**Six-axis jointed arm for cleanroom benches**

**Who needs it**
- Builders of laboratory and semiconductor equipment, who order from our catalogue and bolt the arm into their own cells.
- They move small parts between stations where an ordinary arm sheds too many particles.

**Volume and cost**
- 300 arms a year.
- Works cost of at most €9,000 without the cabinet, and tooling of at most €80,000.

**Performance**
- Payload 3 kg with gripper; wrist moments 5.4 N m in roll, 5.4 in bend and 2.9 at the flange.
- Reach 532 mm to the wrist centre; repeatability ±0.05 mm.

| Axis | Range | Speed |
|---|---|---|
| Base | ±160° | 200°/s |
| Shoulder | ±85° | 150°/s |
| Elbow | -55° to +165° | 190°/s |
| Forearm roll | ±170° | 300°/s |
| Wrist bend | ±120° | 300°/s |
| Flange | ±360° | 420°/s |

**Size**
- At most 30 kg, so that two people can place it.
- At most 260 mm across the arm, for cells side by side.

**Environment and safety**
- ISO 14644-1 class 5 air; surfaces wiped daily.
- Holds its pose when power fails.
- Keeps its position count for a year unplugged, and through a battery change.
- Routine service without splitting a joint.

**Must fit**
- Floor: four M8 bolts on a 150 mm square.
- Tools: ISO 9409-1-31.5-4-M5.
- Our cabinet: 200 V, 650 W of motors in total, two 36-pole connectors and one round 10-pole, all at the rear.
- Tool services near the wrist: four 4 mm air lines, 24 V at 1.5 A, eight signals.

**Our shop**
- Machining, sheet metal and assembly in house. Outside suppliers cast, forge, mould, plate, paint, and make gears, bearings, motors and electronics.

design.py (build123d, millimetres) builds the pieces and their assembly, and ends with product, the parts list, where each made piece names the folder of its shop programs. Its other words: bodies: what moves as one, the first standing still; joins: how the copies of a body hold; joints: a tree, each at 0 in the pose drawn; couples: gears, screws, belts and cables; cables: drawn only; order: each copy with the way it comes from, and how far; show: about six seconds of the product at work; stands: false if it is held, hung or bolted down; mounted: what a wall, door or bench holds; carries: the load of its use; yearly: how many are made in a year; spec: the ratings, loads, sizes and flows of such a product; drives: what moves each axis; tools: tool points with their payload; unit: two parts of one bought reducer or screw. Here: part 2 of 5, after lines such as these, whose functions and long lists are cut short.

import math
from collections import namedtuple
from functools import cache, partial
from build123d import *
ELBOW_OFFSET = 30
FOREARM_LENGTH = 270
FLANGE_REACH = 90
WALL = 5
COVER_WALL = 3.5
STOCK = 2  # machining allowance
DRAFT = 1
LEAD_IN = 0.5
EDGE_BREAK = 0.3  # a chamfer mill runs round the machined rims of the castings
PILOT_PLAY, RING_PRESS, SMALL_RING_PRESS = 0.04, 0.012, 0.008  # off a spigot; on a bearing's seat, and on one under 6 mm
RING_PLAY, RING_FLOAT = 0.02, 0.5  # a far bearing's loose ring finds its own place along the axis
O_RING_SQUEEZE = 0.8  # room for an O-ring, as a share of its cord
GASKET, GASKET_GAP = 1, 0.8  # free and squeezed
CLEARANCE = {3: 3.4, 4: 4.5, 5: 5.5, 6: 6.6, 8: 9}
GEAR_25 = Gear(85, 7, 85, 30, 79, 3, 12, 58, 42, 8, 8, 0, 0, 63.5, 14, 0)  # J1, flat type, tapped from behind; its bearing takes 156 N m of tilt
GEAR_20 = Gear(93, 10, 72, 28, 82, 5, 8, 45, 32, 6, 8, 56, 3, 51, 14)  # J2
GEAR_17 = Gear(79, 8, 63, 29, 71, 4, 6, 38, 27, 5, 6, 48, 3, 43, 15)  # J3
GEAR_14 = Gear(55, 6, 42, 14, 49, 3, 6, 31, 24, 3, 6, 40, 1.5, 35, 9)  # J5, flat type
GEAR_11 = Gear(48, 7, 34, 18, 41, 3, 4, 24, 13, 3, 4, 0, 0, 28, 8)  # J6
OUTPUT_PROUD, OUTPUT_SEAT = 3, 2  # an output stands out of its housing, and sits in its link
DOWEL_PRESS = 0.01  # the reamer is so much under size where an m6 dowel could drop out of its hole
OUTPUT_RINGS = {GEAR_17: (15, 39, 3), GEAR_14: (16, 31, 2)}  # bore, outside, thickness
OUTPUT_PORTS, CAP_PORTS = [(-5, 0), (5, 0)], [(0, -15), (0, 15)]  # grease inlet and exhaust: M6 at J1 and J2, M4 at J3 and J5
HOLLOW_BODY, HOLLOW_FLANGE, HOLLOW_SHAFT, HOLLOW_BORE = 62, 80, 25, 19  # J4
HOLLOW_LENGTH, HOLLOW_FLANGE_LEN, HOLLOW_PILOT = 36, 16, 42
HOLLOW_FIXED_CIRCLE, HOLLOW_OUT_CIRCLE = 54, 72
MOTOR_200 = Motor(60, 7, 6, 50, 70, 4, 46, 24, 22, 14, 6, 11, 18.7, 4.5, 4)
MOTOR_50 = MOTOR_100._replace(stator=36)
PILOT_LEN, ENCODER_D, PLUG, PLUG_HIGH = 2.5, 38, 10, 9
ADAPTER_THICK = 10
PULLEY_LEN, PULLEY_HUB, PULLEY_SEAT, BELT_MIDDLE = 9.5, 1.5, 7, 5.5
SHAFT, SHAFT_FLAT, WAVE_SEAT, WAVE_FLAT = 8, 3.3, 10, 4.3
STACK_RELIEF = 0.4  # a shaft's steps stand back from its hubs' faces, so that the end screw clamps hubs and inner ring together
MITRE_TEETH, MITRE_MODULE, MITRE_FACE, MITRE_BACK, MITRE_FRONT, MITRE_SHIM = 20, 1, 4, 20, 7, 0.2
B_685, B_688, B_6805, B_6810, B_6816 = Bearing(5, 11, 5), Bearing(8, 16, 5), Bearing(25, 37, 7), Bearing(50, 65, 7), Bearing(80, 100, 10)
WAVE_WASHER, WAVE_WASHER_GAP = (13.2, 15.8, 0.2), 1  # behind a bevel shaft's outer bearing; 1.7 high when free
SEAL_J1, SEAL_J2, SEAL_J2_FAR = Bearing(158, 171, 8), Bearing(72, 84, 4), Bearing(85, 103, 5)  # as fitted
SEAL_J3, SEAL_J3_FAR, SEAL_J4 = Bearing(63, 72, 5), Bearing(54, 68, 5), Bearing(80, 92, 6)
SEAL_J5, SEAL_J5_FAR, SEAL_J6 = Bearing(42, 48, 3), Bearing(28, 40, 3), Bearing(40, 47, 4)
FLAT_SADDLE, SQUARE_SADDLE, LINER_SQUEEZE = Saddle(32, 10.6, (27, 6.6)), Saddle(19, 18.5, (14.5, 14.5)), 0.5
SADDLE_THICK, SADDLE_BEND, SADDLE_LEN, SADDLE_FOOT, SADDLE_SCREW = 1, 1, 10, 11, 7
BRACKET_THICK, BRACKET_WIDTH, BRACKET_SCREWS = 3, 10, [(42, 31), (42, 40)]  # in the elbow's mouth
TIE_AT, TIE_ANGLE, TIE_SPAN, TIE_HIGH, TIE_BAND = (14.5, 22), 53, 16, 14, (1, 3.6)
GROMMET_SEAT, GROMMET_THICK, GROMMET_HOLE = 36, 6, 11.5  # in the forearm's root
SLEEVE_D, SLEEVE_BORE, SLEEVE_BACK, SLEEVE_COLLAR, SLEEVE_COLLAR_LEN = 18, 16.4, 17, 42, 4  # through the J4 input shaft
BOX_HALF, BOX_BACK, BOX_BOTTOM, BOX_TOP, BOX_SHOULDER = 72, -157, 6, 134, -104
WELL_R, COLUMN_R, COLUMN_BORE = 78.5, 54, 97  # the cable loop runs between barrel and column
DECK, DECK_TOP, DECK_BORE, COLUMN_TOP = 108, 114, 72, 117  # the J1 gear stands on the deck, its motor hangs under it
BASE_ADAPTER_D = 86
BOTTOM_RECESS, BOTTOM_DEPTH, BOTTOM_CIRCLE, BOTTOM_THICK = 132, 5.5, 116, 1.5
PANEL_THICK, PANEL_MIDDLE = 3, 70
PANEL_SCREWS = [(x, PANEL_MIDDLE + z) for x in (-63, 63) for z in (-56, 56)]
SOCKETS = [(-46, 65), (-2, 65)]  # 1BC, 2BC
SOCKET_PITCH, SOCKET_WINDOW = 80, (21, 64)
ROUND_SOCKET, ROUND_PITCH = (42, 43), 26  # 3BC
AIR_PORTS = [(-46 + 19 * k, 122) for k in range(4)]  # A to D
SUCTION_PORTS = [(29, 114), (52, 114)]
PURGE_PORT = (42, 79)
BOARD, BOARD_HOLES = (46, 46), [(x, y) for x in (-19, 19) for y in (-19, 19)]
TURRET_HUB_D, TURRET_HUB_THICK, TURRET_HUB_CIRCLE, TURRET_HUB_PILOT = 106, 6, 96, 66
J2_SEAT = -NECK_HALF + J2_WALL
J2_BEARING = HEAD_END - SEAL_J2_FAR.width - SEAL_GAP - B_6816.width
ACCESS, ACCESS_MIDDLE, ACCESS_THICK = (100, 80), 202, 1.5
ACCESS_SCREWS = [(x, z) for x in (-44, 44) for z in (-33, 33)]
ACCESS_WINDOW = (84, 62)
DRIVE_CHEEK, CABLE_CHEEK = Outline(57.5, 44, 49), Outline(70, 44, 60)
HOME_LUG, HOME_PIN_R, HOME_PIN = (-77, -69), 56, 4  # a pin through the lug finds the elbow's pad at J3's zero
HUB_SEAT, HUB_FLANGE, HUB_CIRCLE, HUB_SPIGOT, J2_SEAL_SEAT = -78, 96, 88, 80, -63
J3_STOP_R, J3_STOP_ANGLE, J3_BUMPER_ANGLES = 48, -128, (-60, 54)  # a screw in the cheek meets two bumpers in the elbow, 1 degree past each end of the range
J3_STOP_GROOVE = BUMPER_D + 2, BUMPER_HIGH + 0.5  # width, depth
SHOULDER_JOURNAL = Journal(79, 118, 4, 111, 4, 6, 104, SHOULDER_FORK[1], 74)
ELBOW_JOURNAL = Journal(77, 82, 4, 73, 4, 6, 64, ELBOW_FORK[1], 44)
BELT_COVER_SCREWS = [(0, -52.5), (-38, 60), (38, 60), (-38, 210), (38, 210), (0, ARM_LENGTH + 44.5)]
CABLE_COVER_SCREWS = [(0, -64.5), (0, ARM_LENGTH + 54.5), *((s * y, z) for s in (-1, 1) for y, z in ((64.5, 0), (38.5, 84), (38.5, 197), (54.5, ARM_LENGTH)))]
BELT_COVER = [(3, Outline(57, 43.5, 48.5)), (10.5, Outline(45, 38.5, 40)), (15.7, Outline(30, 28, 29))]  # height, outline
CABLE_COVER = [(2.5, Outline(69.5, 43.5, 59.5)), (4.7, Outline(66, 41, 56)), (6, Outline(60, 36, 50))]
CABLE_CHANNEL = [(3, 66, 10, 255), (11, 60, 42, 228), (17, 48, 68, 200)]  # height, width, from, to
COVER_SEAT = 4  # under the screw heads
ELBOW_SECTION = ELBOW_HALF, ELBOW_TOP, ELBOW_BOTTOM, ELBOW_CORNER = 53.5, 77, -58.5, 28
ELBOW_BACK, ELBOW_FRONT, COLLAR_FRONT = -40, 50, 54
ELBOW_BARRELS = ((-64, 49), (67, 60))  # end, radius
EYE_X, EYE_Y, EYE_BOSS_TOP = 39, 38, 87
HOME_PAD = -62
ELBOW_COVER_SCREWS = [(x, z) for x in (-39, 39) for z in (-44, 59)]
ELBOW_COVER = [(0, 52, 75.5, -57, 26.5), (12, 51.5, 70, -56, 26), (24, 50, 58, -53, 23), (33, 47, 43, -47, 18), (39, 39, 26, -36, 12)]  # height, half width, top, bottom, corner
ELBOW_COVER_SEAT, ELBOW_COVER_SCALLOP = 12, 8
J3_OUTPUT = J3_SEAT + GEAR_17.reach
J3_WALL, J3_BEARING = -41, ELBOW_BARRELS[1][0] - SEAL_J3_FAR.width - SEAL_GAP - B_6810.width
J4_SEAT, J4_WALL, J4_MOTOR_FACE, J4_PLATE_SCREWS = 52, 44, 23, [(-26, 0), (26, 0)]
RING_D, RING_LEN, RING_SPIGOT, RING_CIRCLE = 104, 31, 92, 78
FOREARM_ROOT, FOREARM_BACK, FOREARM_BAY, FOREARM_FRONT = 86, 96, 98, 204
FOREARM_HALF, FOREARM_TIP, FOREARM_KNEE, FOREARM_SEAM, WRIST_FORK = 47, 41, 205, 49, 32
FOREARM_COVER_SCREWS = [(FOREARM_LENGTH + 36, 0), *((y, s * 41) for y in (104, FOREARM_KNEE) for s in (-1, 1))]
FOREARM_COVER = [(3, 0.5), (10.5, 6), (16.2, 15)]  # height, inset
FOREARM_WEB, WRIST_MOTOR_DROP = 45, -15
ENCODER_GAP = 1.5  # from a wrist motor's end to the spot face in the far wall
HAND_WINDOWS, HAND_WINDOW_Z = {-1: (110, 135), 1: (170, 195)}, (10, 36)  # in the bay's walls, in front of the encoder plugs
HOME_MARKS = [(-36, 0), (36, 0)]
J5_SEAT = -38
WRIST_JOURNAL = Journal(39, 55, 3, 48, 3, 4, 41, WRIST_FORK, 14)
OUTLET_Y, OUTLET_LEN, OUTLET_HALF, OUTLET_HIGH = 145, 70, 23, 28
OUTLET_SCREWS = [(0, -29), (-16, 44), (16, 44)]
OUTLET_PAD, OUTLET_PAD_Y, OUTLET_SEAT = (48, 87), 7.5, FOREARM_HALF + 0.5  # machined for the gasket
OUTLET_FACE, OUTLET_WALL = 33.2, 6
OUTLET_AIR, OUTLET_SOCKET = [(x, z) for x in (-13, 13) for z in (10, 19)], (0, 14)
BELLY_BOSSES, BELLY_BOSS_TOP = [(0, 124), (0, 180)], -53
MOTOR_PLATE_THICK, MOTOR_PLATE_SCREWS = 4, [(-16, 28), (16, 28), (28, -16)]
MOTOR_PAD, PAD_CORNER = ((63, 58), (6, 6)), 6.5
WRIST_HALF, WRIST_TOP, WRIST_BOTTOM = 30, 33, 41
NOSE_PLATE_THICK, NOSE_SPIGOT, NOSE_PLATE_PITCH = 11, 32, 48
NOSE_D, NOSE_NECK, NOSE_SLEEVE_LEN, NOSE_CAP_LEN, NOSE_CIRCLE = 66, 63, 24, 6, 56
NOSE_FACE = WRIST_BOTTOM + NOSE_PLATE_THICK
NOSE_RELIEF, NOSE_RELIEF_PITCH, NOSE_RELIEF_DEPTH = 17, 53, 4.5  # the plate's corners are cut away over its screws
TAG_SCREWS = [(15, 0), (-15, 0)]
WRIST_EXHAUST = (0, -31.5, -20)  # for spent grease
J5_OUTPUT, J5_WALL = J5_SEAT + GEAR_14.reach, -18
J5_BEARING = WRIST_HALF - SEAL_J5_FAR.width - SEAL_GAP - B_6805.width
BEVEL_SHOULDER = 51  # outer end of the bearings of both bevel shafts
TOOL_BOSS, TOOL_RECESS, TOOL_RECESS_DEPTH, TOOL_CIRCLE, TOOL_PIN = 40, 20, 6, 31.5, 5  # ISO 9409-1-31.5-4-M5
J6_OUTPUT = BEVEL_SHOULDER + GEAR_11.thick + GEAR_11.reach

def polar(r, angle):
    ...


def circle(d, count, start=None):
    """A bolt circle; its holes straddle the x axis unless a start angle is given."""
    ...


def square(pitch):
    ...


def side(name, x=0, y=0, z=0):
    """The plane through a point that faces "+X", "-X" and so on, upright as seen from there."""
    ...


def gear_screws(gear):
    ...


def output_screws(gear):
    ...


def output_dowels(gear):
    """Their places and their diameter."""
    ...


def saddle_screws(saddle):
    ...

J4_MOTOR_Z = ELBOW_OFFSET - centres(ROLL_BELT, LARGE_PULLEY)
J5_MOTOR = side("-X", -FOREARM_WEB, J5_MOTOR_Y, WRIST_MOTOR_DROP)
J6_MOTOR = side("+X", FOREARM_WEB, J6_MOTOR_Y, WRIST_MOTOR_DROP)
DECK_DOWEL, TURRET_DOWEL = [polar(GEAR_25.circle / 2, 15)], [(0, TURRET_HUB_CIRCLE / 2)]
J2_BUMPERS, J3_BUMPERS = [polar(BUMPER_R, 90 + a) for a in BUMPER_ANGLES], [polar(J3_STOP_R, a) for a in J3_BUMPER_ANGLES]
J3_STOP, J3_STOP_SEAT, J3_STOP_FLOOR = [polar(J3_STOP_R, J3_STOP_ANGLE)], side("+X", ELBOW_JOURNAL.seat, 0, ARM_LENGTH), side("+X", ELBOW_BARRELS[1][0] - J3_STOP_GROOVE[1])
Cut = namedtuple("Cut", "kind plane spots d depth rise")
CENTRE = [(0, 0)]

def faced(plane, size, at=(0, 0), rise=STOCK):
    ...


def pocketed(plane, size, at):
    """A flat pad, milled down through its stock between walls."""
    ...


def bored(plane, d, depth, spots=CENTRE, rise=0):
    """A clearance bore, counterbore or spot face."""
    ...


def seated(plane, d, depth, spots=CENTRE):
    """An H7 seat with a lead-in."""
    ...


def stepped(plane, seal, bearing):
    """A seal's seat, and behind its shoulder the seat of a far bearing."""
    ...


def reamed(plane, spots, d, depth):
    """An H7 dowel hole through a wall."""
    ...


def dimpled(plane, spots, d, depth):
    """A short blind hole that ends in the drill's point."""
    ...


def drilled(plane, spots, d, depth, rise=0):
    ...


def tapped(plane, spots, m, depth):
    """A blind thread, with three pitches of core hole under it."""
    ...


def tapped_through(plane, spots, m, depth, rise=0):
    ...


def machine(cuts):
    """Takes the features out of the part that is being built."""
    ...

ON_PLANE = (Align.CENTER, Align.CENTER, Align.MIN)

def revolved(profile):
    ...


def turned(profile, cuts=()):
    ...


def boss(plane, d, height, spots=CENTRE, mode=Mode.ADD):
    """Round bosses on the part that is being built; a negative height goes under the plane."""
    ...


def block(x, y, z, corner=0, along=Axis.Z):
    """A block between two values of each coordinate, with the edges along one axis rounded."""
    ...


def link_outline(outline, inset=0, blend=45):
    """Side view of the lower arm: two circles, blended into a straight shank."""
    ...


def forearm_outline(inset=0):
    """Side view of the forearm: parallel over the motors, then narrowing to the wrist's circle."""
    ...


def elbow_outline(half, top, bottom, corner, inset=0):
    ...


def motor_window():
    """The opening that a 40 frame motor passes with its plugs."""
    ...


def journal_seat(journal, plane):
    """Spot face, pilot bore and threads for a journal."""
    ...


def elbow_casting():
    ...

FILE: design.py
def elbow_cuts():
    left, right = side("-X", ELBOW_BARRELS[0][0]), side("+X", ELBOW_BARRELS[1][0])
    front, back = side("+Y", 0, COLLAR_FRONT, ELBOW_OFFSET), side("-Y", 0, ELBOW_BACK)
    wall, posts = side("-Y", 0, J4_WALL, ELBOW_OFFSET), side("-Y", 0, J4_MOTOR_FACE + MOTOR_PLATE_THICK, J4_MOTOR_Z)
    output, eyes = side("-X", J3_OUTPUT - OUTPUT_SEAT), side("+Z", 0, EYE_Y, EYE_BOSS_TOP)
    return [
        *(faced(plane, (2 * r + 4, 2 * r + 4)) for plane, (_, r) in zip((left, right), ELBOW_BARRELS)),
        seated(left, SEAL_J3.outside, SEAL_J3.width),
        bored(output, GEAR_17.body + 2, 0, rise=10),
        seated(output, GEAR_17.output, OUTPUT_SEAT),
        drilled(output, output_screws(GEAR_17), CLEARANCE[5], J3_WALL + STOCK - J3_OUTPUT + OUTPUT_SEAT),
        reamed(output.offset(-OUTPUT_SEAT), *output_dowels(GEAR_17), J3_WALL + STOCK - J3_OUTPUT),
        bored(side("-X", HOME_PAD, 0, HOME_PIN_R), HOME_PIN, 6),
        *stepped(right, SEAL_J3_FAR, B_6810),
        Cut("ring", right, CENTRE, (2 * J3_STOP_R + J3_STOP_GROOVE[0], 2 * J3_STOP_R - J3_STOP_GROOVE[0]), J3_STOP_GROOVE[1], 0),
        tapped_through(J3_STOP_FLOOR, J3_BUMPERS, 8, 20),
        bored(side("+X", J3_WALL), 45, 0, rise=STOCK),
        faced(front, (RING_D + 2, RING_D + 30), rise=ELBOW_BARRELS[1][1] - COLLAR_FRONT),
        seated(front, RING_SPIGOT, COLLAR_FRONT - J4_SEAT),
        seated(front.offset(J4_SEAT - COLLAR_FRONT), HOLLOW_PILOT, J4_SEAT - J4_WALL + STOCK),
        drilled(front.offset(J4_SEAT - COLLAR_FRONT), circle(HOLLOW_FIXED_CIRCLE, 8), CLEARANCE[3], J4_SEAT - J4_WALL + STOCK),
        drilled(front.offset(J4_SEAT - COLLAR_FRONT), circle(RING_CIRCLE, 4), CLEARANCE[4], J4_SEAT - J4_WALL + STOCK),
        faced(back, (2 * ELBOW_HALF - 1, 150), (0, 9)),
        tapped(back, ELBOW_COVER_SCREWS, 5, 14),
        tapped(back, BRACKET_SCREWS, 3, 6),
        bored(wall, 64, 0, rise=STOCK),
        bored(wall, 9, 0, circle(RING_CIRCLE, 4), STOCK),
        bored(posts, 16, 0, J4_PLATE_SCREWS, STOCK),
        tapped(posts, J4_PLATE_SCREWS, 4, 8.3),
        bored(eyes, 22, 0, [(-EYE_X, 0), (EYE_X, 0)], STOCK),
        tapped(eyes, [(-EYE_X, 0), (EYE_X, 0)], 6, 11),
    ]


def make_elbow_housing():
    with BuildPart() as elbow:
        add(elbow_casting())
        machine(elbow_cuts())
    return elbow.part


# ================================================================ forearm
@cache
def forearm_skin():
    with BuildPart() as skin:
        with BuildSketch(Plane.YZ):
            add(forearm_outline())
        extrude(amount=FOREARM_SEAM + STOCK, both=True)
        add(block((-WRIST_FORK, WRIST_FORK), (FOREARM_FRONT, 2 * FOREARM_LENGTH), (-60, 60), 8), mode=Mode.SUBTRACT)
        fillet([e for e in skin.edges() if abs(e.center().X) < WRIST_FORK + 0.1 and e.center().Y > FOREARM_FRONT - 0.1 and e.bounding_box().size.Z < 2 * FOREARM_TIP + 1], 4)
        with Locations(side("+Y", 0, FOREARM_ROOT - STOCK)):
            add(revolved(((0, 0), (RING_D / 2, 0), (RING_D / 2, 9), (FOREARM_HALF - 2, 22), (0, 22))))
        with BuildSketch(side("+Z", 0, OUTLET_Y + OUTLET_PAD_Y, FOREARM_HALF - 1)):
            RectangleRounded(*OUTLET_PAD, 4)
        extrude(amount=OUTLET_SEAT + STOCK - FOREARM_HALF + 1, taper=DRAFT)
        for x, y in BELLY_BOSSES:
            with Locations(side("-Z", x, y, 1 - FOREARM_HALF)):
                Cone(9, 7, -BELLY_BOSS_TOP - FOREARM_HALF + 1 + STOCK, align=ON_PLANE)
    return skin.part


@cache
def forearm_casting():
    seam = FOREARM_SEAM + STOCK
    with BuildPart() as casting:
        add(forearm_skin())
        # motor bay and belt rooms
        with BuildPart(mode=Mode.SUBTRACT):
            add(block((WALL - FOREARM_WEB, FOREARM_WEB - WALL), (FOREARM_BAY, FOREARM_FRONT - WALL), (WALL - FOREARM_HALF, FOREARM_HALF - WALL), 4, None))
            for way, motor in ((-1, J5_MOTOR), (1, J6_MOTOR)):
                with BuildSketch(Plane.YZ.offset(way * (FOREARM_WEB + STOCK))):
                    add(forearm_outline(WALL))
                extrude(amount=way * 10)
                with BuildSketch(motor.offset(WALL)):
                    add(motor_window())
                extrude(amount=-3 * WALL)
                add(block((way * (WRIST_FORK + WALL), way * seam), (FOREARM_FRONT + 6, FOREARM_LENGTH - 32), (-34, 34), 8, Axis.X))
                add(block((0, way * seam), HAND_WINDOWS[way], HAND_WINDOW_Z, 6, Axis.X))
            axis = side("+X", 0, FOREARM_LENGTH)
            boss(axis, GEAR_14.body - 2 * STOCK, -seam)
            boss(axis.offset(J5_SEAT - STOCK), GEAR_14.flange - 2, -seam)
            boss(axis, WRIST_JOURNAL.pilot - 2 * STOCK, seam)
            boss(axis.offset(WRIST_JOURNAL.seat + STOCK), WRIST_JOURNAL.flange - 3, seam)
            boss(side("+Y", 0, FOREARM_ROOT - 5), GROMMET_SEAT - 2 * STOCK, 25)
            add(block((-16, 16), (OUTLET_Y - 20, OUTLET_Y + 28), (30, 60), 6))
        for name, way in (("-X", -1), ("+X", 1)):
            boss(side(name, way * seam), 9, -16, [(way * y, z) for y, z in FOREARM_COVER_SCREWS])
    return casting.part


def forearm_cuts():
    root, gear, outlet = side("-Y", 0, FOREARM_ROOT), side("-X", J5_SEAT, FOREARM_LENGTH), side("+Z", 0, OUTLET_Y, OUTLET_SEAT)
    cuts = [
        faced(root, (RING_D + 6, RING_D + 6)),
        seated(root, HOLLOW_FLANGE, OUTPUT_SEAT),
        seated(root.offset(-OUTPUT_SEAT), SLEEVE_COLLAR, SLEEVE_COLLAR_LEN),
        bored(root.offset(-OUTPUT_SEAT - SLEEVE_COLLAR_LEN), GROMMET_SEAT, GROMMET_THICK + 1),
        tapped_through(root.offset(-OUTPUT_SEAT), circle(HOLLOW_OUT_CIRCLE, 8), 3, FOREARM_BAY + 1 - FOREARM_ROOT - OUTPUT_SEAT),
    ]
    for name, way, motor in (("-X", -1, J5_MOTOR), ("+X", 1, J6_MOTOR)):
        seam = side(name, way * FOREARM_SEAM)
        cuts += [
            faced(seam, (240, 110), (way * 200, 0), STOCK + 1),
            tapped(seam, [(way * y, z) for y, z in FOREARM_COVER_SCREWS], 4, 9),
            pocketed(motor, *MOTOR_PAD),
            tapped_through(motor, MOTOR_PLATE_SCREWS, 4, WALL + 1),
            bored(motor.offset(-MOTOR_50.stator - MOTOR_50.brake - MOTOR_50.encoder - ENCODER_GAP), ENCODER_D + 2 * ENCODER_GAP, 0, rise=STOCK),
        ]
    return cuts + [
        bored(gear, GEAR_14.flange + 2, 0, rise=FOREARM_SEAM + J5_SEAT),
        seated(gear, GEAR_14.body, -J5_SEAT - WRIST_FORK),
        tapped_through(gear, gear_screws(GEAR_14), 3, -J5_SEAT - WRIST_FORK),
        *journal_seat(WRIST_JOURNAL, side("+X", WRIST_JOURNAL.seat, FOREARM_LENGTH)),
        pocketed(outlet, tuple(size + 6 for size in OUTLET_PAD), (0, OUTLET_PAD_Y)),
        tapped_through(outlet, OUTLET_SCREWS, 4, OUTLET_SEAT - FOREARM_HALF + WALL),
        bored(side("-Z", z=BELLY_BOSS_TOP), 16, 0, BELLY_BOSSES, STOCK),
        tapped_through(side("-Z", z=BELLY_BOSS_TOP), BELLY_BOSSES, 5, 11),
        dimpled(side("+Y", 0, FOREARM_LENGTH + FOREARM_TIP), HOME_MARKS, 2.5, 2),
    ]


def make_forearm():
    with BuildPart() as forearm:
        add(forearm_casting())
        machine(forearm_cuts())
    return forearm.part


# ================================================================ wrist body
@cache
def wrist_skin():
    with BuildPart() as skin:
        with BuildSketch(Plane.XY.offset(-WRIST_BOTTOM - STOCK)):
            Rectangle(2 * (WRIST_HALF + STOCK + 1), 2 * WRIST_HALF + 3)
        extrude(amount=WRIST_BOTTOM + STOCK + WRIST_TOP, taper=DRAFT)
        fillet(skin.edges().filter_by(Axis.X).group_by(Axis.Z)[-1], 22)
        with Locations((0, 0, WRIST_TOP - 7)):  # crown round the grease port
            add(revolved(((0, 0), (22, 0), (17, 7.5), (5, 10), (0, 10))))
    return skin.part


@cache
def wrist_casting():
    with BuildPart() as casting:
        add(wrist_skin())
        add(block((J5_WALL + STOCK, 16), (-24, 24), (-31, 24), 8, None), mode=Mode.SUBTRACT)  # gear room
        boss(side("+X"), B_6805.outside - 2 * STOCK - 1, 2 * WRIST_HALF, mode=Mode.SUBTRACT)
        boss(side("-Z"), NOSE_SPIGOT - 2 * STOCK, 2 * WRIST_BOTTOM, mode=Mode.SUBTRACT)
    return casting.part


def wrist_cuts():
    left, right, bottom = side("-X", -WRIST_HALF), side("+X", WRIST_HALF), side("-Z", z=-WRIST_BOTTOM)
    output = side("-X", J5_OUTPUT - OUTPUT_SEAT)
    return [
        faced(bottom, (76, 76)),
        bored(bottom, NOSE_SPIGOT + 3.8, 1.5 * O_RING_SQUEEZE),  # room for O-ring 32 x 1.5
        seated(bottom.offset(-1.5 * O_RING_SQUEEZE), NOSE_SPIGOT, 11),
        tapped(bottom, square(NOSE_PLATE_PITCH), 4, 9),
        faced(left, (76, 90), (0, -4), STOCK + 1),
        seated(left, SEAL_J5.outside, SEAL_J5.width),
        bored(output, GEAR_14.body + 2, 0, rise=1),
        seated(output, GEAR_14.output, OUTPUT_SEAT),
        drilled(output, output_screws(GEAR_14), CLEARANCE[3], 12),
        reamed(output.offset(-OUTPUT_SEAT), *output_dowels(GEAR_14), J5_WALL + STOCK - J5_OUTPUT),
        faced(right, (76, 90), (0, -4), STOCK + 1),
        *stepped(right, SEAL_J5_FAR, B_6805),
        bored(side("+X", J5_WALL), OUTPUT_RINGS[GEAR_14][1] + 0.6, 0, rise=STOCK),
        tapped_through(side("+Z", z=WRIST_TOP + 3), CENTRE, 4, 14),
        tapped_through(side("-Y", *WRIST_EXHAUST), CENTRE, 4, 8),
    ]


def make_wrist_body():
    with BuildPart() as wrist:
        add(wrist_casting())
        machine(wrist_cuts())
    return wrist.part


# ================================================================ covers: the joint face is z = 0
def channel(rows, wall=0):
    """The raised way for the harness along the cable cover."""
    with BuildPart() as body:
        for height, width, start, end in rows:
            with BuildSketch(Plane.XY.offset(height - wall)):
                with Locations((0, (start + end) / 2)):
                    RectangleRounded(width - 1.2 * wall, end - start - 2 * wall, 0.3 * width)
        loft()
    return body.part


def domed_skin(outlines, raised=None):
    """A low dome through (height, outline for an inset) rows, on a drafted rim."""
    rim, first = outlines[0]
    with BuildPart() as skin:
        for height, outline in outlines:
            with BuildSketch(Plane.XY.offset(height)):
                add(outline(0))
        loft()
        for height, inset in ((-STOCK, -0.3), (rim, 0)):
            with BuildSketch(Plane.XY.offset(height)):
                add(first(inset))
        loft()
        if raised:
            add(channel(raised))
    return skin.part


def domed_casting(outlines, screws, raised=None):
    """The dome, hollowed between a boss for each screw."""
    (_, first), (_, second), (crown, last) = outlines
    with BuildPart() as casting:
        add(domed_skin(outlines, raised))
        if raised:
            add(channel(raised, COVER_WALL), mode=Mode.SUBTRACT)
        with BuildPart(mode=Mode.SUBTRACT):
            for height, inset, outline in ((-STOCK - 1, COVER_WALL + 1, first), ((crown - COVER_WALL) / 2, COVER_WALL, second), (crown - COVER_WALL, COVER_WALL - 2, last)):
                with BuildSketch(Plane.XY.offset(height)):
                    add(outline(inset))
            loft(ruled=True)
            with Locations(Plane.XY.offset(-STOCK - 1)), Locations(*screws):
                Cone(7, 9.5, crown + STOCK, align=ON_PLANE, mode=Mode.SUBTRACT)
    return casting.part


def cover_cuts(casting, screws, m, seat, spot):
    box = casting.bounding_box()
    top = side("+Z", z=seat)
    return [
        faced(side("-Z"), (box.size.X + 6, box.size.Y + 6), (-box.center().X, box.center().Y)),
        bored(top, spot, 0, screws, box.max.Z - seat),
        drilled(side("-Z"), [(-x, y) for x, y in screws], CLEARANCE[m], seat),
    ]


def cover(casting, cuts):
    with BuildPart() as piece:
        add(casting)
        machine(cuts)
    return piece.part


BELT_DOME = [(height, partial(link_outline, outline)) for height, outline in BELT_COVER]
CABLE_DOME = [(height, partial(link_outline, outline, blend=25)) for height, outline in CABLE_COVER]
FOREARM_DOME = [(height, lambda inset, more=more: forearm_outline(inset + more)) for height, more in FOREARM_COVER]


@cache
def belt_cover_casting():
    return domed_casting(BELT_DOME, BELT_COVER_SCREWS)


def belt_cover_cuts():
    return cover_cuts(belt_cover_casting(), BELT_COVER_SCREWS, 4, COVER_SEAT, 12)


def make_belt_cover():
    return cover(belt_cover_casting(), belt_cover_cuts())


@cache
def cable_cover_casting():
    return domed_casting(CABLE_DOME, CABLE_COVER_SCREWS, CABLE_CHANNEL)


def cable_cover_cuts():
    return cover_cuts(cable_cover_casting(), CABLE_COVER_SCREWS, 4, COVER_SEAT - 1, 12)


def make_cable_cover():
    return cover(cable_cover_casting(), cable_cover_cuts())


@cache
def forearm_cover_casting():
    return domed_casting(FOREARM_DOME, FOREARM_COVER_SCREWS)


def forearm_cover_cuts():
    return cover_cuts(forearm_cover_casting(), FOREARM_COVER_SCREWS, 4, COVER_SEAT, 13)


def make_forearm_cover():
    return cover(forearm_cover_casting(), forearm_cover_cuts())


@cache
def elbow_cover_skin():
    with BuildPart() as skin:
        for height, *section in ELBOW_COVER:
            with BuildSketch(Plane.XY.offset(height or -STOCK)):
                add(elbow_outline(*section))
        loft()
        with BuildSketch(Plane.XY.offset(ELBOW_COVER_SEAT + 1.5)):  # the corners are scalloped over the screws
            with Locations(*[(x + math.copysign(20, x), y + math.copysign(20, y)) for x, y in ELBOW_COVER_SCREWS]):
                RectangleRounded(40 + 2 * ELBOW_COVER_SCALLOP, 40 + 2 * ELBOW_COVER_SCALLOP, ELBOW_COVER_SCALLOP)
        extrude(amount=ELBOW_COVER[-1][0], taper=-3 * DRAFT, mode=Mode.SUBTRACT)
    return skin.part


@cache
def elbow_cover_casting():
    with BuildPart() as casting:
        add(elbow_cover_skin())
        with BuildPart(mode=Mode.SUBTRACT):
            for k, (height, *section) in enumerate(ELBOW_COVER):
                with BuildSketch(Plane.XY.offset(height - k - 0.5 if k else -STOCK - 1)):
                    add(elbow_outline(*section, 4.5 - k / 2))
            loft()
            with Locations(Plane.XY.offset(-STOCK - 1)), Locations(*ELBOW_COVER_SCREWS):
                Cone(13, 14.5, ELBOW_COVER[-1][0], align=ON_PLANE, mode=Mode.SUBTRACT)
    return casting.part


def elbow_cover_cuts():
    return cover_cuts(elbow_cover_casting(), ELBOW_COVER_SCREWS, 5, ELBOW_COVER_SEAT, 12)


def make_elbow_cover():
    return cover(elbow_cover_casting(), elbow_cover_cuts())


def outlet_body(inset):
    with BuildPart() as body:
        end, top, bottom = OUTLET_LEN / 2 - inset, OUTLET_HIGH - inset, -STOCK - inset
        with BuildSketch(Plane.XY.offset(bottom)):
            Rectangle(2 * (OUTLET_HALF - inset), 4 * OUTLET_LEN)
        extrude(amount=2 * OUTLET_HIGH, taper=1.5)
        with BuildSketch(Plane.YZ) as profile:
            Polygon((-end, bottom), (end + 0.3, bottom), (end - 0.3, top), (-8, top), (0.5 - end, 11 - inset), align=None)
            fillet(profile.vertices().group_by(Axis.Y)[-1].sort_by(Axis.X)[0], 40 - inset)
            fillet(profile.vertices().filter_by_position(Axis.Y, 3, 12), 12 - inset)
        extrude(amount=2 * OUTLET_HALF, both=True, mode=Mode.INTERSECT)
        fillet([e for e in body.edges() if abs(e.center().X) > 5 and e.center().Z > bottom + 0.1 and e.center().Y < end - 8], 9 - inset)
    return body.part


@cache
def outlet_cover_skin():
    with BuildPart() as skin:
        add(outlet_body(0))
        with BuildSketch(Plane.XY.offset(-STOCK)):
            with Locations(*[(x, y - 6) for x, y in OUTLET_SCREWS[1:]]):
                RectangleRounded(11, 23, 5)
        extrude(amount=STOCK + COVER_SEAT + 1.6, taper=1.5)
    return skin.part


@cache
def outlet_cover_casting():
    with BuildPart() as casting:
        add(outlet_cover_skin())
        with BuildPart(mode=Mode.SUBTRACT):
            add(outlet_body(4))
            with BuildSketch(Plane.XY.offset(-2 * WALL)):  # the front wall is thick for its threads
                with Locations((0, OUTLET_FACE - OUTLET_WALL + 30.5)):
                    Rectangle(60, 60)
            extrude(amount=50, taper=-DRAFT, mode=Mode.SUBTRACT)
            with Locations(Plane.XY.offset(-2 * WALL)), Locations(OUTLET_SCREWS[0]):
                Cone(7, 9, OUTLET_HIGH, align=ON_PLANE, mode=Mode.SUBTRACT)
    return casting.part


def outlet_cover_cuts():
    front = side("+Y", 0, OUTLET_FACE)
    return [
        *cover_cuts(outlet_cover_casting(), OUTLET_SCREWS[:1], 4, COVER_SEAT + 6, 10),
        bored(side("+Z", z=COVER_SEAT), 12, 0, OUTLET_SCREWS[1:], STOCK),
        drilled(side("-Z"), OUTLET_SCREWS[1:], CLEARANCE[4], COVER_SEAT),
        bored(front, 8.5, 0, OUTLET_AIR, STOCK + 0.5),
        bored(front, 16, 0, [OUTLET_SOCKET], STOCK + 0.5),
        tapped_through(front, OUTLET_AIR, 5, OUTLET_WALL + 0.5),
        tapped_through(front, [OUTLET_SOCKET], 12, OUTLET_WALL + 0.5),
    ]


def make_outlet_cover():
    return cover(outlet_cover_casting(), outlet_cover_cuts())


# ================================================================ turned pieces
ADAPTER_BORE, _floor, _step = 44, PILOT_LEN + 1.5 * O_RING_SQUEEZE, 1.5 * O_RING_SQUEEZE
MOTOR_SEAT = [(ADAPTER_BORE / 2, _floor), (MOTOR_200.pilot / 2, _floor), (MOTOR_200.pilot / 2, 0, LEAD_IN)]  # the motor's pilot squeezes O-ring 47 x 1.5
MOTOR_ADAPTER = [
    *MOTOR_SEAT, (GEAR_20.flange / 2, 0, LEAD_IN), (GEAR_20.flange / 2, ADAPTER_THICK, LEAD_IN),
    (GEAR_20.pilot / 2 + 1.8, ADAPTER_THICK), (GEAR_20.pilot / 2 + 1.8, ADAPTER_THICK - _step),  # room for O-ring 56 x 1.5
    (GEAR_20.pilot / 2, ADAPTER_THICK - _step, 0.3), (GEAR_20.pilot / 2, ADAPTER_THICK - 3.5), (ADAPTER_BORE / 2, ADAPTER_THICK - 3.5, 0.3),
]
_gear, _nose = ADAPTER_THICK + DECK_TOP - DECK, (DECK_BORE - PILOT_PLAY) / 2
BASE_ADAPTER = [
    *MOTOR_SEAT, (BASE_ADAPTER_D / 2, 0, LEAD_IN), (BASE_ADAPTER_D / 2, ADAPTER_THICK, LEAD_IN), (_nose, ADAPTER_THICK),
    (_nose, _gear - _step, 0.3), (DECK_BORE / 2 - 2, _gear - _step),  # room for O-ring 68 x 1.5, under the gear
    (DECK_BORE / 2 - 2, _gear - 0.2, 0.2), (ADAPTER_BORE / 2, _gear - 0.2, LEAD_IN),
]


def motor_adapter_cuts():
    top = side("+Z", z=ADAPTER_THICK)
    return [drilled(top, gear_screws(GEAR_20), CLEARANCE[5], ADAPTER_THICK), tapped_through(top, circle(MOTOR_200.circle, 4), 4, ADAPTER_THICK)]


def base_adapter_cuts():
    return [drilled(side("-Z"), gear_screws(GEAR_25), CLEARANCE[GEAR_25.screw], ADAPTER_THICK), tapped(side("-Z"), circle(MOTOR_200.circle, 4), 4, 7.1)]


def make_motor_adapter():
    return turned(MOTOR_ADAPTER, motor_adapter_cuts())


def make_base_adapter():
    return turned(BASE_ADAPTER, base_adapter_cuts())


# The hub is bolted to the J1 gear on the bench, and to the turret from below.
HUB_BORE, _rim = 20, (TURRET_HUB_PILOT - PILOT_PLAY) / 2  # leaves the grease ports free

TURRET_HUB = [
    (HUB_BORE / 2, 0), (GEAR_25.output / 2, 0), (GEAR_25.output / 2, -OUTPUT_SEAT, LEAD_IN), (TURRET_HUB_D / 2, -OUTPUT_SEAT, LEAD_IN), (TURRET_HUB_D / 2, TURRET_HUB_THICK, LEAD_IN),
    (_rim, TURRET_HUB_THICK), (_rim, TURRET_HUB_THICK + 3, LEAD_IN), (GEAR_25.output / 2, TURRET_HUB_THICK + 3, LEAD_IN), (GEAR_25.output / 2, TURRET_HUB_THICK), (HUB_BORE / 2, TURRET_HUB_THICK, LEAD_IN),
]


def turret_hub_cuts():
    top, rim = side("+Z", z=TURRET_HUB_THICK), TURRET_HUB_THICK + OUTPUT_SEAT
    return [drilled(top, output_screws(GEAR_25), CLEARANCE[8], TURRET_HUB_THICK), drilled(top, circle(TURRET_HUB_CIRCLE, 8), CLEARANCE[5], rim), reamed(top, TURRET_DOWEL, 4, rim)]


def make_turret_hub():
    return turned(TURRET_HUB, turret_hub_cuts())


J2_OUTPUT = J2_SEAT - GEAR_20.reach
HUB_PILOT, HUB_THICK = J2_OUTPUT - HUB_SEAT, 11
SHOULDER_HUB = [
    (HUB_BORE / 2, 0), (GEAR_20.output / 2, 0), (GEAR_20.output / 2, -OUTPUT_SEAT, LEAD_IN), ((HUB_SPIGOT - PILOT_PLAY) / 2, -OUTPUT_SEAT, LEAD_IN),
    ((HUB_SPIGOT - PILOT_PLAY) / 2, HUB_PILOT), (HUB_FLANGE / 2, HUB_PILOT), (HUB_FLANGE / 2, HUB_THICK, LEAD_IN), (HUB_BORE / 2, HUB_THICK, LEAD_IN),
]


def shoulder_hub_cuts():
    top = side("+Z", z=HUB_THICK)
    return [drilled(top, output_screws(GEAR_20), CLEARANCE[6], HUB_THICK), drilled(top, circle(HUB_CIRCLE, 8), CLEARANCE[4], HUB_THICK - HUB_PILOT)]


def make_shoulder_hub():
    return turned(SHOULDER_HUB, shoulder_hub_cuts())


def journal_outside(journal, bearing, seal, inner_end, bearing_at):
    """From the nose to the flange's top: bearing seat, seal land, pilot, flange. z = 0 lies on the cheek."""
    nose, pilot, fork = inner_end - journal.seat, (journal.pilot - PILOT_PLAY) / 2, journal.fork - journal.seat
    seat, shoulder = (bearing.bore - RING_PLAY) / 2, bearing_at + bearing.width + RING_FLOAT - journal.seat
    return [
        (seat, nose, LEAD_IN), (seat, shoulder), (seal.bore / 2, shoulder, 0.3), (seal.bore / 2, fork),
        (pilot, fork, LEAD_IN), (pilot, 0), (journal.flange / 2, 0), (journal.flange / 2, journal.thick, LEAD_IN),
    ]


def hollow_journal(journal, bearing, seal, inner_end):
    return [(journal.bore / 2, inner_end - journal.seat, 1), *journal_outside(journal, bearing, seal, inner_end, inner_end), (journal.bore / 2, journal.thick, 2)]


def journal_cuts(journal):
    """Screw holes, and two threads to jack the journal out."""
    top = side("+Z", z=journal.thick)
    return [drilled(top, circle(journal.circle, journal.screws, 0), CLEARANCE[journal.screw], journal.thick), tapped_through(top, circle(journal.circle, 2, 180 / journal.screws), journal.screw, journal.thick)]


SHOULDER_JOURNAL_PROFILE = hollow_journal(SHOULDER_JOURNAL, B_6816, SEAL_J2_FAR, J2_BEARING)
ELBOW_JOURNAL_PROFILE = hollow_journal(ELBOW_JOURNAL, B_6810, SEAL_J3_FAR, J3_BEARING)
_nose, _top, _seat, _bore = MITRE_BACK - WRIST_JOURNAL.seat, BEVEL_SHOULDER - WRIST_JOURNAL.seat, (B_688.outside - RING_PRESS) / 2, WRIST_JOURNAL.bore / 2
# A bevel shaft is located by its inner bearing. The outer one slides in its seat, and a wave washer pushes it outward.
_slide, SLIDE_DEPTH = (B_688.outside + RING_PLAY) / 2, B_688.width + WAVE_WASHER_GAP
WRIST_JOURNAL_PROFILE = [
    (_bore, _nose + B_688.width), (_seat, _nose + B_688.width), (_seat, _nose, 0.3), *journal_outside(WRIST_JOURNAL, B_6805, SEAL_J5_FAR, MITRE_BACK, J5_BEARING),
    (11, WRIST_JOURNAL.thick), (11, _top, LEAD_IN), (_slide, _top, 0.3), (_slide, _top - SLIDE_DEPTH), (_bore, _top - SLIDE_DEPTH),
]


def make_shoulder_journal():
    return turned(SHOULDER_JOURNAL_PROFILE, journal_cuts(SHOULDER_JOURNAL))


def make_elbow_journal():
    return turned(ELBOW_JOURNAL_PROFILE, journal_cuts(ELBOW_JOURNAL))


def make_wrist_journal():
    return turned(WRIST_JOURNAL_PROFILE, journal_cuts(WRIST_JOURNAL))


# A belt-driven gear has a cap over its input side; "shoulder" is the outer end of the cap's bearing, above the gear's flange.
# The gear's pilot squeezes an O-ring against the floor of the cap's recess.
Input = namedtuple("Input", "gear cap shoulder cord")
ELBOW_INPUT, WRIST_INPUT = Input(GEAR_17, 8, 14, 1.5), Input(GEAR_14, 5, 7, 1)


def input_cap(drive):
    gear, seat, recess = drive.gear, _seat, drive.gear.pilot_len + O_RING_SQUEEZE * drive.cord
    return [
        (gear.pilot / 2, 0, 0.3), (gear.flange / 2, 0, LEAD_IN), (gear.flange / 2, drive.cap, LEAD_IN), (12, drive.cap), (12, drive.shoulder + 1, LEAD_IN),
        (seat - 1.2, drive.shoulder + 1), (seat - 1.2, drive.shoulder), (seat, drive.shoulder), (seat, recess, 0.3), (gear.pilot / 2, recess),
    ]


def input_cap_cuts(drive):
    top = side("+Z", z=drive.cap)
    return [drilled(top, gear_screws(drive.gear), CLEARANCE[drive.gear.screw], drive.cap), tapped_through(top, CAP_PORTS, 4, drive.cap - drive.gear.pilot_len)]


def make_elbow_input_cap():
    return turned(input_cap(ELBOW_INPUT), input_cap_cuts(ELBOW_INPUT))


def make_wrist_input_cap():
    return turned(input_cap(WRIST_INPUT), input_cap_cuts(WRIST_INPUT))


def input_levels(drive):
    """Along an input shaft, from the gear flange's input face: nose, nose shoulder, collar's top, end of the wave generator's seat, end."""
    gear = drive.gear
    inner = gear.block - gear.reach - gear.thick
    return inner - B_685.width, inner, 1 - gear.thick, drive.shoulder - B_688.width - STACK_RELIEF, drive.shoulder + PULLEY_SEAT - 0.3


def input_shaft(drive):
    nose, inner, collar, shoulder, end = input_levels(drive)
    pin, wave, plain = (B_685.bore + SMALL_RING_PRESS) / 2, (WAVE_SEAT - 0.02) / 2, SHAFT / 2
    return [
        (0, nose), (pin, nose, 0.3), (pin, inner), (3.3, inner), (3.3, inner + 1), (6.5, inner + 1, 0.3), (6.5, collar),
        (wave, collar), (wave, shoulder, 0.3), (plain, shoulder), (plain, end, 0.3), (0, end),
    ]


def flat(across, start, end):
    """A driving flat on a shaft's +x side."""
    return Cut("flat", side("+X", across, 0, (start + end) / 2), CENTRE, (20, end - start), 0, 1)


def input_shaft_cuts(drive):
    _, _, collar, shoulder, end = input_levels(drive)
    return [flat(WAVE_FLAT, collar, shoulder), flat(SHAFT_FLAT, drive.shoulder - STACK_RELIEF, end), tapped(side("+Z", z=end), CENTRE, 3, 7)]


def make_elbow_input_shaft():
    return turned(input_shaft(ELBOW_INPUT), input_shaft_cuts(ELBOW_INPUT))


def make_wrist_input_shaft():
    return turned(input_shaft(WRIST_INPUT), input_shaft_cuts(WRIST_INPUT))


BEVEL_ENDS = MITRE_FRONT + 0.3, BEVEL_SHOULDER + PULLEY_SEAT - 0.3  # from the wrist centre
BEVEL_SHAFT = [
    (0, BEVEL_ENDS[0]), (SHAFT / 2, BEVEL_ENDS[0], 0.3), (SHAFT / 2, MITRE_BACK + B_688.width), (5, MITRE_BACK + B_688.width),
    (5, BEVEL_SHOULDER - B_688.width), (SHAFT / 2, BEVEL_SHOULDER - B_688.width), (SHAFT / 2, BEVEL_ENDS[1], 0.3), (0, BEVEL_ENDS[1]),
]


def bevel_shaft_cuts():
    inner, outer = BEVEL_ENDS
    return [flat(SHAFT_FLAT, inner, MITRE_BACK + STACK_RELIEF), flat(SHAFT_FLAT, BEVEL_SHOULDER - STACK_RELIEF, outer), tapped(side("-Z", z=inner), CENTRE, 3, 7), tapped(side("+Z", z=outer), CENTRE, 3, 7)]


def make_bevel_shaft():
    return turned(BEVEL_SHAFT, bevel_shaft_cuts())


RING_FLOOR, _spigot = 6, J4_SEAT - COLLAR_FRONT
RING_RELIEF = 0.3  # the ring bears on its spigot's end, under the screws; its shoulder stands clear of the collar
ROLL_RING = [
    (HOLLOW_BODY / 2 + 2, _spigot), ((RING_SPIGOT - PILOT_PLAY) / 2, _spigot, LEAD_IN), ((RING_SPIGOT - PILOT_PLAY) / 2, RING_RELIEF),
    (RING_D / 2, RING_RELIEF, EDGE_BREAK), (RING_D / 2, RING_LEN, LEAD_IN),
    (SEAL_J4.outside / 2, RING_LEN, LEAD_IN), (SEAL_J4.outside / 2, RING_LEN - SEAL_J4.width), (SEAL_J4.outside / 2 - 1.5, RING_LEN - SEAL_J4.width),
    (SEAL_J4.outside / 2 - 1.5, RING_FLOOR), (HOLLOW_BODY / 2 + 2, RING_FLOOR, LEAD_IN),
]


def roll_ring_cuts():
    return [tapped_through(side("-Z", z=_spigot), circle(RING_CIRCLE, 4), 4, RING_FLOOR - _spigot)]


def make_roll_ring():
    return turned(ROLL_RING, roll_ring_cuts())


J4_END, _collar = J4_SEAT + HOLLOW_LENGTH, (SLEEVE_COLLAR + 0.03) / 2  # the collar is pressed into the forearm
CABLE_SLEEVE = [
    (SLEEVE_BORE / 2, SLEEVE_BACK, 0.3), (SLEEVE_D / 2, SLEEVE_BACK, 0.2), (SLEEVE_D / 2, J4_END), (_collar, J4_END),
    (_collar, J4_END + SLEEVE_COLLAR_LEN, LEAD_IN), (SLEEVE_BORE / 2, J4_END + SLEEVE_COLLAR_LEN, 1.5),
]


def make_cable_sleeve():
    return turned(CABLE_SLEEVE)


_inside, _groove = GEAR_11.flange / 2 + 0.05, GEAR_11.flange / 2 + 1.3  # each end has room for O-ring 48 x 1
NOSE_SLEEVE = [
    (_inside, O_RING_SQUEEZE, 0.2), (_groove, O_RING_SQUEEZE), (_groove, 0), (NOSE_NECK / 2, 0), (NOSE_NECK / 2, 13), (NOSE_D / 2, 13, LEAD_IN),
    (NOSE_D / 2, NOSE_SLEEVE_LEN, LEAD_IN), (_groove, NOSE_SLEEVE_LEN), (_groove, NOSE_SLEEVE_LEN - O_RING_SQUEEZE), (_inside, NOSE_SLEEVE_LEN - O_RING_SQUEEZE, 0.2),
]
NOSE_SCREWS, NOSE_SCREW_SEAT = circle(NOSE_CIRCLE, 4, 22.5), 2.8
NOSE_CAP = [
    (TOOL_BOSS / 2 + 1, -2), (GEAR_11.flange / 2, -2, LEAD_IN), (GEAR_11.flange / 2, 0), (NOSE_D / 2, 0, LEAD_IN), (NOSE_D / 2, NOSE_CAP_LEN, LEAD_IN),
    (SEAL_J6.outside / 2, NOSE_CAP_LEN, 0.3), (SEAL_J6.outside / 2, NOSE_CAP_LEN - SEAL_J6.width), (TOOL_BOSS / 2 + 1, NOSE_CAP_LEN - SEAL_J6.width),
]


def nose_sleeve_cuts():
    return [drilled(side("+Z", z=NOSE_SLEEVE_LEN), NOSE_SCREWS, CLEARANCE[3], NOSE_SLEEVE_LEN)]


def nose_cap_cuts():
    top = side("+Z", z=NOSE_CAP_LEN)
    return [bored(top, 6, NOSE_CAP_LEN - NOSE_SCREW_SEAT, NOSE_SCREWS), drilled(top, NOSE_SCREWS, CLEARANCE[3], NOSE_CAP_LEN)]


def make_nose_sleeve():
    return turned(NOSE_SLEEVE, nose_sleeve_cuts())


def make_nose_cap():
    return turned(NOSE_CAP, nose_cap_cuts())


TOOL_FACE, TOOL_WEB = FLANGE_REACH - J6_OUTPUT, 5
TOOL_FLANGE = [
    (0, 0), (GEAR_11.output / 2, 0), (GEAR_11.output / 2, -OUTPUT_SEAT, LEAD_IN), (TOOL_BOSS / 2, -OUTPUT_SEAT, LEAD_IN), (TOOL_BOSS / 2, TOOL_FACE, LEAD_IN),
    (TOOL_RECESS / 2, TOOL_FACE, LEAD_IN), (TOOL_RECESS / 2, TOOL_FACE - TOOL_RECESS_DEPTH), (0, TOOL_FACE - TOOL_RECESS_DEPTH),
]  # ISO 9409-1-31.5-4-M5


def tool_flange_cuts():
    face, recess, spots = side("+Z", z=TOOL_FACE), side("+Z", z=TOOL_FACE - TOOL_RECESS_DEPTH), output_screws(GEAR_11)
    dowel_spots, dowel_d = output_dowels(GEAR_11)
    return [
        tapped(face, circle(TOOL_CIRCLE, 4), 5, 8),
        seated(face, TOOL_PIN, 7, [(TOOL_CIRCLE / 2, 0)]),
        bored(recess, 6, TOOL_FACE - TOOL_RECESS_DEPTH - TOOL_WEB, spots),
        drilled(recess, spots, CLEARANCE[3], TOOL_FACE - TOOL_RECESS_DEPTH),
        reamed(recess, dowel_spots, dowel_d - DOWEL_PRESS, TOOL_FACE - TOOL_RECESS_DEPTH),  # in line with the pin hole, which it clocks to J6
    ]


def make_tool_flange():
    return turned(TOOL_FLANGE, tool_flange_cuts())


NOSE_BOSS, NOSE_SPIGOT_LEN, NOSE_BLANK, NOSE_CORNER = 26, 5, 84, 2
_boss, _pilot = NOSE_BOSS / 2, (NOSE_SPIGOT - PILOT_PLAY) / 2
NOSE_PLATE = [
    (_bore, MITRE_BACK + B_688.width), (_seat, MITRE_BACK + B_688.width), (_seat, MITRE_BACK, 0.3), (_boss, MITRE_BACK, LEAD_IN), (_boss, WRIST_BOTTOM - NOSE_SPIGOT_LEN),
    (_pilot, WRIST_BOTTOM - NOSE_SPIGOT_LEN, LEAD_IN), (_pilot, WRIST_BOTTOM), (NOSE_BLANK / 2, WRIST_BOTTOM), (NOSE_BLANK / 2, NOSE_FACE), (GEAR_11.flange / 2, NOSE_FACE, 0.3),
    (GEAR_11.flange / 2, BEVEL_SHOULDER), (_slide, BEVEL_SHOULDER, 0.3), (_slide, BEVEL_SHOULDER - SLIDE_DEPTH), (_bore, BEVEL_SHOULDER - SLIDE_DEPTH),
]


def nose_plate_cuts():
    face, floor = side("+Z", z=NOSE_FACE), side("+Z", z=BEVEL_SHOULDER)
    return [
        tapped_through(floor, gear_screws(GEAR_11), 3, BEVEL_SHOULDER - WRIST_BOTTOM),
        tapped_through(face, NOSE_SCREWS, 3, NOSE_PLATE_THICK),
        bored(face, NOSE_RELIEF, NOSE_RELIEF_DEPTH, square(NOSE_RELIEF_PITCH)),
        drilled(face, square(NOSE_PLATE_PITCH), CLEARANCE[4], NOSE_PLATE_THICK),
        tapped(side("+Y", 0, WRIST_HALF, NOSE_FACE - NOSE_PLATE_THICK / 2), TAG_SCREWS, 3, 6),
    ]


def make_nose_plate():
    with BuildPart() as plate:
        add(revolved(tuple(NOSE_PLATE)))
        with BuildSketch():
            RectangleRounded(2 * WRIST_HALF, 2 * WRIST_HALF, NOSE_CORNER)
        extrude(amount=NOSE_FACE, mode=Mode.INTERSECT)
        machine(nose_plate_cuts())
    return plate.part


# ================================================================ sheet pieces: a flat sketch on z = 0
def holes(spots, d):
    with Locations(*spots):
        Circle(d / 2, mode=Mode.SUBTRACT)


def sheet(sketch, thickness, cuts=()):
    with BuildPart() as piece:
        extrude(sketch, thickness)
        machine(cuts)
    return piece.part


def connector_plate_flat():
    with BuildSketch() as sketch:
        with Locations((0, PANEL_MIDDLE)):
            RectangleRounded(2 * BOX_HALF - 2, BOX_TOP - BOX_BOTTOM, 4)
        with Locations(*SOCKETS):
            RectangleRounded(*SOCKET_WINDOW, 2, mode=Mode.SUBTRACT)
        holes(PANEL_SCREWS, CLEARANCE[4])
        holes([ROUND_SOCKET], 24)
        holes(AIR_PORTS + [PURGE_PORT], CLEARANCE[6])
        holes(SUCTION_PORTS, CLEARANCE[8])
    return sketch.sketch


SOCKET_SCREWS = [(x, z + way * SOCKET_PITCH / 2) for x, z in SOCKETS for way in (-1, 1)]
ROUND_SCREWS = [(ROUND_SOCKET[0] + x, ROUND_SOCKET[1] + z) for x, z in square(ROUND_PITCH)]


def connector_plate_cuts():
    return [tapped_through(side("+Z", z=PANEL_THICK), SOCKET_SCREWS + ROUND_SCREWS, 3, PANEL_THICK)]


def make_connector_plate():
    return sheet(connector_plate_flat(), PANEL_THICK, connector_plate_cuts())


def access_plate_flat():
    with BuildSketch() as sketch:
        RectangleRounded(*ACCESS, 5)
        holes(ACCESS_SCREWS, CLEARANCE[4])
    return sketch.sketch


def make_access_plate():
    return sheet(access_plate_flat(), ACCESS_THICK)


def bottom_plate_flat():
    with BuildSketch() as sketch:
        Circle(BOTTOM_RECESS / 2 - 1)
        holes(circle(BOTTOM_CIRCLE, 4), CLEARANCE[4])
    return sketch.sketch


def make_bottom_plate():
    return sheet(bottom_plate_flat(), BOTTOM_THICK)


def output_ring_flat(gear):
    """It spreads the load of a gear's output screws over the link's cast wall."""
    bore, outside, _ = OUTPUT_RINGS[gear]
    with BuildSketch() as sketch:
        Circle(outside / 2)
        holes(CENTRE, bore)
        holes(output_screws(gear), CLEARANCE[gear.out_screw])
    return sketch.sketch


def make_elbow_output_ring():
    return sheet(output_ring_flat(GEAR_17), OUTPUT_RINGS[GEAR_17][2])


def make_wrist_output_ring():
    return sheet(output_ring_flat(GEAR_14), OUTPUT_RINGS[GEAR_14][2])


def harness_bracket_flat():
    """A foot for two screws, and a cranked tongue with two slots for a cable tie."""
    (x, low), (_, high) = BRACKET_SCREWS
    tip, knee = (Vector(TIE_AT) + polar(reach, TIE_ANGLE) for reach in (-8, 14))
    with BuildSketch() as sketch:
        for end in (tip, Vector(x - 5, knee.Y)):
            SlotCenterPoint((end + knee) / 2, knee, BRACKET_WIDTH)
        with Locations((x - 1, (low + high) / 2)):
            RectangleRounded(BRACKET_WIDTH, high - low + 9, 2)
        holes(BRACKET_SCREWS, CLEARANCE[3])
        with Locations(Pos(*TIE_AT) * Rot(0, 0, TIE_ANGLE)), GridLocations(TIE_SPAN + TIE_BAND[0], 0, 2, 1):
            RectangleRounded(3, TIE_BAND[1] + 0.8, 0.5, mode=Mode.SUBTRACT)
    return sketch.sketch


def make_harness_bracket():
    return sheet(harness_bracket_flat(), BRACKET_THICK)


def harness_grommet_flat():
    """Slit to go round the bundle; the seat squeezes it shut."""
    with BuildSketch() as sketch:
        Circle(GROMMET_SEAT / 2 + 0.5)
        RectangleRounded(GROMMET_HOLE, GROMMET_HOLE, 1.5, mode=Mode.SUBTRACT)
        Rectangle(1, GROMMET_SEAT, align=(Align.CENTER, Align.MAX), mode=Mode.SUBTRACT)
    return sketch.sketch


def make_harness_grommet():
    return sheet(harness_grommet_flat(), GROMMET_THICK)


LABEL_THICK, RATING_PLATE, ORDER_PLATE = 0.8, (59, 48), (98, 36)


def label_flat(size):
    with BuildSketch() as sketch:
        RectangleRounded(*size, 2)
    return sketch.sketch


def make_rating_plate():
    return sheet(label_flat(RATING_PLATE), LABEL_THICK)


def make_order_plate():
    return sheet(label_flat(ORDER_PLATE), LABEL_THICK)


def motor_plate_flat(slots, slot_angle=0):
    """A plate for a 40 frame motor, with slots to tension its belt."""
    with BuildSketch() as sketch:
        xs, ys = ([-22, 22, *(p[k] + way * edge for p in slots for way in (-1, 1))] for k, edge in enumerate((6, 7.5) if slot_angle else (7.5, 6)))
        with Locations(((min(xs) + max(xs)) / 2, (min(ys) + max(ys)) / 2)):
            RectangleRounded(max(xs) - min(xs), max(ys) - min(ys), 6)
        holes(CENTRE, MOTOR_50.pilot + 0.3)
        with Locations(*slots):
            SlotOverall(7.5, CLEARANCE[4], rotation=slot_angle, mode=Mode.SUBTRACT)
    return sketch.sketch


def motor_plate_cuts():
    return [tapped_through(side("+Z", z=MOTOR_PLATE_THICK), circle(MOTOR_50.circle, 2, 45), 4, MOTOR_PLATE_THICK)]


def make_motor_plate():
    return sheet(motor_plate_flat(MOTOR_PLATE_SCREWS), MOTOR_PLATE_THICK, motor_plate_cuts())


def make_roll_motor_plate():
    return sheet(motor_plate_flat(J4_PLATE_SCREWS, 90), MOTOR_PLATE_THICK, motor_plate_cuts())


def gasket_flat(outside, inside, screws, m=4):
    with BuildSketch() as sketch:
        add(outside)
        with BuildSketch(mode=Mode.SUBTRACT):
            add(inside)
            holes(screws, m + 6)
        holes(screws, CLEARANCE[m])
    return sketch.sketch


def rounded(width, height, corner, at=(0, 0)):
    with BuildSketch() as sketch:
        with Locations(at):
            RectangleRounded(width, height, corner)
    return sketch.sketch


def belt_cover_gasket_flat():
    return gasket_flat(link_outline(DRIVE_CHEEK, 0.4), link_outline(DRIVE_CHEEK, WALL), BELT_COVER_SCREWS)


def cable_cover_gasket_flat():
    return gasket_flat(link_outline(CABLE_CHEEK, 0.4, 25), link_outline(CABLE_CHEEK, WALL, 25), CABLE_COVER_SCREWS)


def forearm_gasket_flat():
    return gasket_flat(forearm_outline(0.4), forearm_outline(WALL), FOREARM_COVER_SCREWS)


def elbow_gasket_flat():
    return gasket_flat(elbow_outline(*ELBOW_COVER[0][1:], 0.4), elbow_outline(*ELBOW_COVER[0][1:], WALL), ELBOW_COVER_SCREWS, 5)


def access_gasket_flat():
    return gasket_flat(rounded(*ACCESS, 5), rounded(*ACCESS_WINDOW, 14), ACCESS_SCREWS)


def panel_gasket_flat():
    width, height = 2 * BOX_HALF - 3, BOX_TOP - BOX_BOTTOM - 1
    return gasket_flat(rounded(width, height, 4, (0, PANEL_MIDDLE)), rounded(width - 10, height - 8, 2, (0, PANEL_MIDDLE)), PANEL_SCREWS)


def bottom_gasket_flat():
    with BuildSketch() as sketch:
        add(bottom_plate_flat())
        holes(CENTRE, COLUMN_BORE + 4)
    return sketch.sketch


def outlet_gasket_flat():
    with BuildSketch() as sketch:
        RectangleRounded(2 * OUTLET_HALF - 1, OUTLET_LEN - 1, 4)
        with Locations(*[(x, y - 6) for x, y in OUTLET_SCREWS[1:]]):
            RectangleRounded(10, 22, 4.5)
        with Locations((0, 4)):
            RectangleRounded(2 * OUTLET_HALF - 10, 46, 4, mode=Mode.SUBTRACT)
        holes(OUTLET_SCREWS, CLEARANCE[4])
    return sketch.sketch


def make_bottom_gasket():
    return sheet(bottom_gasket_flat(), GASKET)


def make_outlet_gasket():
    return sheet(outlet_gasket_flat(), GASKET)


def make_belt_cover_gasket():
    return sheet(belt_cover_gasket_flat(), GASKET)


def make_cable_cover_gasket():
    return sheet(cable_cover_gasket_flat(), GASKET)


def make_forearm_gasket():
    return sheet(forearm_gasket_flat(), GASKET)


def make_elbow_gasket():
    return sheet(elbow_gasket_flat(), GASKET)


def make_access_gasket():
    return sheet(access_gasket_flat(), GASKET)


def make_panel_gasket():
    return sheet(panel_gasket_flat(), GASKET)


def tag_flat():
    with BuildSketch() as sketch:
        with Locations((5, 0)):
            RectangleRounded(17, 7, 1)
        holes(CENTRE, CLEARANCE[3])
    return sketch.sketch


def make_cable_tag():
    return sheet(tag_flat(), BOTTOM_THICK)


def saddle(size):
    """A hat-shaped strap over the harness; its feet stand on z = 0."""
    t, half = SADDLE_THICK, size.width / 2
    with BuildPart() as strap:
        with BuildSketch(Plane.XZ) as section:
            right = [(half + t, size.height + t), (half + t, t), (half + SADDLE_FOOT, t), (half + SADDLE_FOOT, 0), (half, 0), (half, size.height)]
            Polygon(*right, *((-x, z) for x, z in right[::-1]), align=None)
            for corners, radius in (((right[0], right[4]), SADDLE_BEND + t), ((right[1], right[5]), SADDLE_BEND)):
                fillet(section.vertices().filter_by(lambda v: any(math.dist((abs(v.X), v.Y), corner) < 0.01 for corner in corners)), radius)
        extrude(amount=SADDLE_LEN / 2, both=True)
        boss(Plane.XY, CLEARANCE[3], t, saddle_screws(size), Mode.SUBTRACT)
    return strap.part


def make_flat_saddle():
    return saddle(FLAT_SADDLE)


def make_square_saddle():
    return saddle(SQUARE_SADDLE)


def liner_flat(size):
    """Slit to go round the bundle; the saddle squeezes it on to the leads."""
    with BuildSketch() as sketch:
        RectangleRounded(size.width, size.height + LINER_SQUEEZE, SADDLE_BEND)
        RectangleRounded(*size.hole, 1.5, mode=Mode.SUBTRACT)
        Rectangle(1, size.height, align=(Align.CENTER, Align.MAX), mode=Mode.SUBTRACT)
    return sketch.sketch


def make_flat_liner():
    return sheet(liner_flat(FLAT_SADDLE), SADDLE_LEN)


def make_square_liner():
    return sheet(liner_flat(SQUARE_SADDLE), SADDLE_LEN)


BOARD_THICK = 1.6


def make_battery_board():
    with BuildSketch() as sketch:
        Rectangle(*BOARD)
        holes(BOARD_HOLES, 3.2)
    return sheet(sketch.sketch, BOARD_THICK)
